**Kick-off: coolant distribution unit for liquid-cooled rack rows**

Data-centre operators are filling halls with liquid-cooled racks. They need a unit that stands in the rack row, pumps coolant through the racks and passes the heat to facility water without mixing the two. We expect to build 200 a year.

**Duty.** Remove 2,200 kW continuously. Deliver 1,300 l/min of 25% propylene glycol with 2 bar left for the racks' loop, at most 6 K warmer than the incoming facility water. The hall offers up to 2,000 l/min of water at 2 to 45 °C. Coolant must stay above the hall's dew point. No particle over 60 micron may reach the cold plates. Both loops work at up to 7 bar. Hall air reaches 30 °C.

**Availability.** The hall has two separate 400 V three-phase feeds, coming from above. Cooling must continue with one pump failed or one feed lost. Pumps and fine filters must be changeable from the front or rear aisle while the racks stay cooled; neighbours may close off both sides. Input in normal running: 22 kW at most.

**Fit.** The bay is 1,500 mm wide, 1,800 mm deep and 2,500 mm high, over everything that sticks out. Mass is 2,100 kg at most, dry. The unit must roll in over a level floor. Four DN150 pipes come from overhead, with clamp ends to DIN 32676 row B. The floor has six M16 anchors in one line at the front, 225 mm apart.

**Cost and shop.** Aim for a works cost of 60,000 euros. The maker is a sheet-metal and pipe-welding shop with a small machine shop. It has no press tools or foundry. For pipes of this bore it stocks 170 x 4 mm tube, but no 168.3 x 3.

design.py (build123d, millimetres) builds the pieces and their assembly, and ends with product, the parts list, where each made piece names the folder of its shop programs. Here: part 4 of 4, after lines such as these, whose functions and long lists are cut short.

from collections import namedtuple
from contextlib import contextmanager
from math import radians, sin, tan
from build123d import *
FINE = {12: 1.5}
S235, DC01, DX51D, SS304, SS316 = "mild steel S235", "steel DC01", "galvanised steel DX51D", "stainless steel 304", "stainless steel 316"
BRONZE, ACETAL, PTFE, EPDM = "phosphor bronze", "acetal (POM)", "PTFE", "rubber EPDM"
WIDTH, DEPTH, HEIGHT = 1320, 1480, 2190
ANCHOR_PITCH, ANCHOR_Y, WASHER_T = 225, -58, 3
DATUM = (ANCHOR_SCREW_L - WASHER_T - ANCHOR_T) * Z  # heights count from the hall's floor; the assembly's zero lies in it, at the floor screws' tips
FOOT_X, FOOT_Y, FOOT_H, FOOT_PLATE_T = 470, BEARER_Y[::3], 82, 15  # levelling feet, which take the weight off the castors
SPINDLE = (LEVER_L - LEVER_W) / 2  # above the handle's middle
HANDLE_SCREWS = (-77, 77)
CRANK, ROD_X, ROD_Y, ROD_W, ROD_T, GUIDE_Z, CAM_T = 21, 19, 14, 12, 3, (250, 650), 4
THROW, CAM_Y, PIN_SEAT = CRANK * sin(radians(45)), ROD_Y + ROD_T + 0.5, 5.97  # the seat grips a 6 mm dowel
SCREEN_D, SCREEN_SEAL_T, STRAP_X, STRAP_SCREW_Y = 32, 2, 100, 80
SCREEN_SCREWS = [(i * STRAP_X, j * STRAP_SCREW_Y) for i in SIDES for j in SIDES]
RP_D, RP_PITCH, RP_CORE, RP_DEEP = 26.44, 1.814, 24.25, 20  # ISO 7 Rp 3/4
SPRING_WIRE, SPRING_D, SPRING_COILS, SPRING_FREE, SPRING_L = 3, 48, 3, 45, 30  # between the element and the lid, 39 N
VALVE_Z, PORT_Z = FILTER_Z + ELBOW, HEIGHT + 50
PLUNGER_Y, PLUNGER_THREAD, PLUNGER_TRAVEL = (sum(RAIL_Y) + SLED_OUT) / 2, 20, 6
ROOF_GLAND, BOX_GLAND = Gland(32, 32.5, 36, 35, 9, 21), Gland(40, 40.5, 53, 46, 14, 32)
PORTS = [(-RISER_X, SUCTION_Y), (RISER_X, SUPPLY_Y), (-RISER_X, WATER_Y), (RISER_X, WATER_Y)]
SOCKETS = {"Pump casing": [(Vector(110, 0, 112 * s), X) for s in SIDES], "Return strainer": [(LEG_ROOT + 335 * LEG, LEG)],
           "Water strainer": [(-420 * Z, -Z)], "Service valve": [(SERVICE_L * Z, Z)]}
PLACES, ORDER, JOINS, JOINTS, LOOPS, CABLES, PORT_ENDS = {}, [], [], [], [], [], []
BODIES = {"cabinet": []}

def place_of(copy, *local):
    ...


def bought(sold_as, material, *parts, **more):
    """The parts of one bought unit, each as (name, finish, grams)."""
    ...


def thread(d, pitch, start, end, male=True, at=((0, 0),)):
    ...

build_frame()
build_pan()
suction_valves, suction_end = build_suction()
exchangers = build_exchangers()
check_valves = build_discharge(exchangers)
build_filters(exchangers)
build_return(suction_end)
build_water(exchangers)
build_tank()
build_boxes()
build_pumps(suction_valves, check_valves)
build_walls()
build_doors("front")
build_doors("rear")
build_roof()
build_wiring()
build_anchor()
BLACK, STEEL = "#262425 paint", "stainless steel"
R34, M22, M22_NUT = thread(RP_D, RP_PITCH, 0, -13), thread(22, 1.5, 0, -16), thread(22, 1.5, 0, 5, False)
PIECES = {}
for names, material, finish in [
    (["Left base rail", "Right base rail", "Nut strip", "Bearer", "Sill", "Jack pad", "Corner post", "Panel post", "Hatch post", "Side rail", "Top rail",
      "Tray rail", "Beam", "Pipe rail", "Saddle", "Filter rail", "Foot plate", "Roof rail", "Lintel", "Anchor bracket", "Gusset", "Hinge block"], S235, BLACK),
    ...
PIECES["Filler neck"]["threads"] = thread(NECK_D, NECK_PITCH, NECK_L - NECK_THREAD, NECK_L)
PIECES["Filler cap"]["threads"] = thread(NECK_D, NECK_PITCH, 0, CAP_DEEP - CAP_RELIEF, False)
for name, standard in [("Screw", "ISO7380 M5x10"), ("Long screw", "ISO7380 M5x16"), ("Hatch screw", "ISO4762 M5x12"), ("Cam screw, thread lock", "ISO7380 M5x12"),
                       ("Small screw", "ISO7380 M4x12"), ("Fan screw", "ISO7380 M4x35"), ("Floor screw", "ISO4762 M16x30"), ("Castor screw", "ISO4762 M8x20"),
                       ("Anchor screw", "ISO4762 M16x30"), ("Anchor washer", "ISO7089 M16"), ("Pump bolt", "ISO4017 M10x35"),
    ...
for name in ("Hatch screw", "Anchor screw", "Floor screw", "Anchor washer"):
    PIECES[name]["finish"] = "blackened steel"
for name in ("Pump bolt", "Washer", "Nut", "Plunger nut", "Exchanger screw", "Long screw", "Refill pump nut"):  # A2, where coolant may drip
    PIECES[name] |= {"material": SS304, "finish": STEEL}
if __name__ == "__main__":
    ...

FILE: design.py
    for unit in [
        bought("low swivel castor, plate 80 x 100, wheel 52 x 40, 500 kg", "steel", ("Castor plate", "blackened steel", 450), ("Castor fork", "blackened steel", 190), ("Castor wheel", "black plastic", 150)),
        bought("shoulder screw 8 x 16, M6, ISO 7379, 12.9, with thread lock", "steel", ("Hinge pin", "blackened steel", 14), threads=thread(6, 1, -2.6, -11)),
        bought("levelling foot M20 x 82, base 80, 20 kN", "steel", ("Levelling foot", "blackened steel", 500), threads=thread(20, 2.5, 24, FOOT_H)),
        bought("index plunger M12 x 1.5, pin 6, with rest position", SS304, ("Plunger", STEEL, 18), ("Plunger pin", "black plastic", 20)),
        bought("captive screw M8 x 25 with reduced shank and locking patch, DIN 7964", SS304, ("Sled screw", STEEL, 14), threads=thread(8, 1.25, -15, -25)),
        bought("large washer M5, ISO 7093", "steel", ("Cam washer", "zinc steel", 1.2)),
        bought("toothed washer M5, DIN 6798 A", "steel", ("Toothed washer", "blackened steel", 0.25)),
        bought("sealing washer 5.3 x 16 with bonded EPDM", SS304, ("Sealing washer", STEEL, 1.4)),
        bought("sealing washer 5.3 x 16 with bonded EPDM", EPDM, ("Washer seal", "black rubber", 0.4)),
        bought("swing handle with lock, 172 x 48, 8 mm square spindle with detents of 0.4 Nm at open and shut", "zinc", ("Handle dish", "#77787c paint", 260), ("Handle spindle", "zinc steel", 28), ("Handle lever", "#626367 paint", 130)),
        bought("touchscreen panel 10.1 inch, 24 V 15 W", "PC", ("Screen", "#2c2d30 plastic", 800), ("Screen glass", "#4a4d52 plastic", 100), ("Screen seal", "black rubber", 2)),
        bought("key switch 22 mm with 38 mm bezel and two keys, on-off, 1 NO", "PA6", ("Key switch", "black plastic", 35), ("Key", "chrome", 30), ("Key switch nut", "grey plastic", 3)),
        bought("panel buzzer 22 mm, 24 V 0.5 W", "PA6", ("Buzzer", "dark grey plastic", 20), ("Buzzer nut", "grey plastic", 3)),
        bought("emergency stop button 22 mm, 38 mm head, twist release, 4 NC", "PA6", ("Stop switch", "#a01820 plastic", 42), ("Stop button", "#e8403a plastic", 14), ("Stop switch nut", "grey plastic", 3)),
        *[bought(f"signal lamp 22 mm, LED, 24 V 0.5 W, {c.lower()}, tall lens", "PC", (f"{c} lamp", "dark grey plastic", 14), (f"{c} lens", f"{shade} plastic", 5), (f"{c} lamp nut", "grey plastic", 3))
          for c, shade in [("Red", "#e04038"), ("Green", "#22b428"), ("Yellow", "#d8c020")]],
        bought("centrifugal pump DN100, grooved ends, 400 V 15 kW, to 2200 l/min, to 5.5 bar", SS316, ("Pump casing", STEEL, 15000), ("Pump motor", "black paint", 88000), ("Pump impeller", STEEL, 2100)),
        bought("heavy-duty plug 4-pole 400 V 40 A, IP65, with locking clip", "aluminium", ("Motor plug", "grey paint", 350)),
        *[bought(f"brazed plate heat exchanger 1250 kW, 150 plates, 19 bar, DN100 grooved ends, insulated, {s.lower()} hand", SS316, (f"{s} exchanger", STEEL, 235000)) for s in ("Left", "Right")],
        bought("pleated mesh filter element 50 micron, 120 x 490, with guide ribs and EPDM seal", SS316, ("Filter element", STEEL, 3000)),
        bought("weld elbow 90 deg 168.3 x 3, short radius", SS316, ("Elbow", STEEL, 2950)),
        bought("dished weld cap 168.3 x 3, DIN 28011", SS316, ("Weld cap", STEEL, 800)),
        bought("bellows DN150, weld ends, 16 bar, with tie rods, set within 10 along and 5 across", SS316, ("Bellows", STEEL, 9000)),
        bought("weld ferrule DN150 DIN 32676", SS316, ("Ferrule DN150", STEEL, 440)),
        bought("blank cap DN150 DIN 32676", SS316, ("Filter lid", STEEL, 2200)),
        bought("clamp gasket DN150 DIN 32676, EPDM", EPDM, ("Gasket DN150", "black rubber", 22)),
        bought("heavy two-bolt clamp DN150 for DIN 32676 ferrules, 20 bar", SS304, ("Clamp DN150", STEEL, 440)),
        bought("flexible two-bolt clamp coupling for grooved pipe DN100, AWWA C606, 34 bar", SS304, ("Coupling DN100", STEEL, 1200)),
        bought("gasket for a grooved coupling DN100, EPDM", EPDM, ("Gasket DN100", "black rubber", 75)),
        *[bought(f"half shell of closed-cell foam, 13 thick, cut to fit the {what}", "foam", (f"{name} lagging", "black rubber", g))
          for name, what, g in [("Strainer", "strainer", 75), ("Pipe", "stand pipe", 55), ("Upper", "header's top", 130), ("Lower", "header's underside", 135)]],
        bought("butterfly valve DN100, weld and grooved end, EPDM seat, notched lever for a padlock, Cv 900", SS316, ("Valve body DN100", STEEL, 3400), ("Valve disc DN100", STEEL, 520)),
        bought("butterfly valve DN150, weld ends, EPDM seat, notched lever, Cv 2100", SS316, ("Valve body DN150", STEEL, 4300), ("Valve disc DN150", STEEL, 880)),
        bought("spring check valve DN100, grooved ends, Cv 350", SS316, ("Check valve", STEEL, 1100)),
        bought("magnetic flow meter DN150, clamp ends, 24 V 8 W", SS316, ("Flow meter", STEEL, 15000)),
        bought("Y strainer DN150, 300 micron, clamp ends, Cv 600", SS316, ("Return strainer", STEEL, 14000)),
        bought("angle strainer DN150, 300 micron, clamp ends, Cv 600", SS316, ("Water strainer", STEEL, 20000)),
        bought("three-way rotary valve DN150, Cv 460, with geared actuator 24 V 10 W", SS316, ("Control valve", STEEL, 15000), ("Control shoe", STEEL, 3000), ("Actuator", "orange plastic", 2500)),
        bought("expansion vessel 18 l, 10 bar, EPDM bladder, R3/4", SS304, ("Expansion vessel", "red paint", 5000), threads=R34),
        bought("service valve R3/4 with lock shield, union and drain", SS316, ("Service valve", STEEL, 300), threads=R34),
        bought("pressure and temperature transmitter R3/4, 24 V 0.5 W", SS316, ("Transmitter", STEEL, 250), threads=R34),
        bought("pH, redox, conductivity and turbidity probe R3/4, 24 V 1 W", SS316, ("Quality probe", STEEL, 400), threads=R34),
        bought("automatic air vent R3/4", SS316, ("Air vent", STEEL, 350), threads=R34),
        bought("relief valve 8 bar R3/4", SS316, ("Relief valve", STEEL, 400), threads=R34),
        bought("fill check valve R3/4 with hose tail", SS316, ("Fill valve", STEEL, 200), threads=R34),
        bought("fill and drain cock R3/4 with hose spout", SS316, ("Drain cock", STEEL, 250), threads=R34),
        bought("hose tail R3/4", SS316, ("Hose tail", STEEL, 100), threads=R34),
        bought("weld-in drain elbow 20 with hose tail", SS316, ("Pan drain", STEEL, 120)),
        bought("weld-in bulkhead elbow 20 with two hose tails", SS316, ("Relief outlet", STEEL, 160)),
        bought("level sensor R3/4, rod 190, 24 V 0.5 W", SS316, ("Level sensor", STEEL, 280), threads=R34),
        bought("suction screen R3/4 with hose tail", SS316, ("Tank screen", STEEL, 120), threads=R34),
        bought("breather elbow R3/4", SS316, ("Breather", STEEL, 220), threads=R34),
        bought("diaphragm refill pump 24 V 30 W", "PP", ("Refill pump", "black plastic", 900)),
        bought("variable-frequency drive 400 V 15 kW, full load to 50 C, IP20, safe torque off", "PC-ABS V0", ("Drive", "dark grey plastic", 7500)),
        bought("main switch 3-pole 400 V 40 A with shrouded terminals, for a padlock, front 64 x 64", "PA6 V0", ("Isolator", "yellow plastic", 210), ("Isolator knob", "red plastic", 30)),
        bought("DIN rail 35 x 7.5 x 320", "steel", ("DIN rail", "zinc steel", 110)),
        bought("circuit breaker 3-pole 400 V 40 A, rail clip", "PA6 V0", ("Breaker", "white plastic", 380)),
        bought("terminal block row 400 V 57 A with earth terminals, rail clip", "PA6 V0", ("Terminals", "grey plastic", 250)),
        bought("fuse holder 3-pole 400 V with 6 A fuses, rail clip", "PA6 V0", ("Fuse holder", "white plastic", 180)),
        bought("power supply, three-phase 400 V to 24 V 480 W, rail clip", "aluminium", ("Power supply", "aluminium", 900)),
        bought("redundancy module 24 V, 2 x 20 A, rail clip", "aluminium", ("Redundancy module", "aluminium", 300)),
        bought("electronic fuse 24 V 20 A, 8 branches of 3 A, rail clip", "PA6 V0", ("Branch protector", "grey plastic", 250)),
        bought("relay 24 V 0.5 W, contact 16 A, rail clip", "PA6 V0", ("Relay", "grey plastic", 70)),
        bought("safety relay 24 V 2 W, rail clip", "PA6 V0", ("Safety relay", "yellow plastic", 200)),
        bought("programmable controller 24 V 12 W with Ethernet, rail clip", "PC-ABS V0", ("Controller", "dark grey plastic", 550)),
        bought("cable gland M32 x 1.5, nylon, with split insert and locknut", "PA6", ("Gland", "black plastic", 26), ("Gland nut", "black plastic", 6)),
        bought("cable gland M40 x 1.5, nylon, with multi-cable insert and locknut", "PA6", ("Box gland", "black plastic", 66), ("Box gland nut", "black plastic", 10)),
        bought("axial fan 172 x 51 with finger guard, 24 V 40 W 350 CFM 300 Pa", "PBT-GF30", ("Fan frame", "black plastic", 550), ("Fan rotor", "black plastic", 250)),
        bought("axial fan 120 x 120 x 25, 24 V 4 W, 135 m3/h", "PBT-GF30", ("Box fan frame", "black plastic", 100), ("Box fan rotor", "black plastic", 70)),
        bought("leak sensor 24 V 0.5 W with sensing cord", "ABS", ("Leak sensor", "yellow plastic", 80)),
        bought("self-adhesive sign 150 x 100, hot surface and wear gloves, ISO 7010", "PC", ("Hot sign", "yellow plastic", 9)),
        bought("room temperature, humidity and dew point sensor 24 V 0.5 W", "ABS", ("Room sensor", "white plastic", 50)),
    ]:
        PIECES |= unit
    for name, material in [("Pump motor", "cast iron"), ("Actuator", "PC-ABS V0"), ("Castor wheel", "PA6"), ("Screen glass", "glass"), ("Screen seal", "foam"), ("Key", "nickel silver")]:
        PIECES[name]["material"] = material
    for name in ("Key switch", "Buzzer", "Stop switch", "Red lamp", "Green lamp", "Yellow lamp"):
        PIECES[name]["threads"], PIECES[name + " nut"]["threads"] = M22, M22_NUT
    for colour in ("Red", "Green", "Yellow"):
        PIECES[f"{colour} lamp"]["threads"], PIECES[f"{colour} lens"]["threads"] = M22 + thread(18, 1, -1, 6, False), thread(18, 1, 6, 1)
    for name, places in SOCKETS.items():
        PIECES[name]["threads"] = PIECES[name].get("threads", []) + [{"male": False, "d": RP_D, "pitch": RP_PITCH, "from": at, "to": at - RP_DEEP * way} for at, way in places]
    PIECES["Plunger"]["threads"] = thread(12, FINE[12], 0, -PLUNGER_THREAD)
    PIECES["Handle dish"]["threads"] = thread(5, 0.8, 0, 9, False, [(0, z - SPINDLE) for z in HANDLE_SCREWS])
    PIECES["Handle spindle"]["threads"] = thread(5, 0.8, -CAM_Y - CAM_T, 14 - CAM_Y - CAM_T, False)
    PIECES["Screen"]["threads"] = thread(4, 0.7, -SCREEN_D, 12 - SCREEN_D, False, SCREEN_SCREWS)
    for name, size, nut in [("Gland", ROOF_GLAND, 7), ("Box gland", BOX_GLAND, 9.5)]:
        PIECES[name]["threads"], PIECES[name + " nut"]["threads"] = thread(size.d, 1.5, 0, -size.thread), thread(size.d, 1.5, 0, nut, False)

    ON_FLOOR = [f"{name}-{n + 1}" for name in ("Floor screw", "Levelling foot") for n in range(len(PLACES[name]))]
    MOUTHS = [DATUM + (x, y, PORT_Z - 25) for x, y in PORTS]
    product = {
        "name": "Liquid-to-liquid in-row coolant distribution unit, 2500 kW",
        "yearly": 200,
        "pieces": PIECES, "bodies": BODIES, "joins": JOINS, "joints": JOINTS, "loops": LOOPS, "cables": CABLES, "order": ORDER,
        "springs": [{"copy": copy, "from": ["cabinet", DATUM + place_of(copy, 0, 0, 0)], "to": ["cabinet", DATUM + place_of(copy, 0, 0, SPRING_L)]}
                    for copy in (f"Filter spring-{n}" for n in (1, 2, 3))],
        "stands": False, "mounted": ON_FLOOR,  # it rests on its feet, and is screwed down to drop-in anchors in the hall's floor
        "show": [{"light": True, "seconds": 0.5},
                 {"move": {"front lever": 45}, "seconds": 0.4},
                 {"move": {"front latch": 90}, "seconds": 0.5},
                 {"move": {"front left door": 110}, "seconds": 1},
                 {"move": {"front right door": 110}, "seconds": 1},
                 {"move": {"pump 1": 1440, "pump 2": 1440, "fan 1": 1440, "fan 2": 1440, "fan 3": 1440, "bypass": 45}, "seconds": 1.5, "steady": True},
                 {"move": {"filter inlet 2": 90, "filter outlet 2": 90}, "seconds": 1}],
        "spec": {
            "size": [WIDTH, None, None], "grams": 1850000, "volts": 400, "watts": 19500,
            "work": [{"drive": "front latch", "by": "hand", "out": "front upper rod", "travel": round(2 * THROW)}],
            # A pump, onto a lift table, while the other runs. The doors are opened, and its plug and two couplings undone too
            "swap": {"pull": [0, -1, 0], "grip": "Sled handle-1", "release": "left plunger 1", "tools": True, "undo": ["Sled screw-1", "Sled screw-2"]},
            "mates": [[PORT_ENDS[0], "DIN 32676 DN150"], ["Anchor bracket-1", f"holes {ANCHOR_PITCH}"]],
            "loop": {"of": "PG25", "lpm": 1500, "bar": 8, "outside_bar": 2.5},
            "flows": [{"of": "PG25", "bar": 8, "lpm": 1500, "in": MOUTHS[0], "out": MOUTHS[1], "open": {"return valve": 0}, "shut": {"return valve": 90}, "bore": 100},
                      {"of": "water", "bar": 8, "lpm": 1800, "in": MOUTHS[2], "out": MOUTHS[3], "open": {"water inlet valve": 0}, "shut": {"water inlet valve": 90}, "bore": 100}],
            "air": {"in": [0, 1, 0], "watts": 2400, "rise": 15},
        },
    }
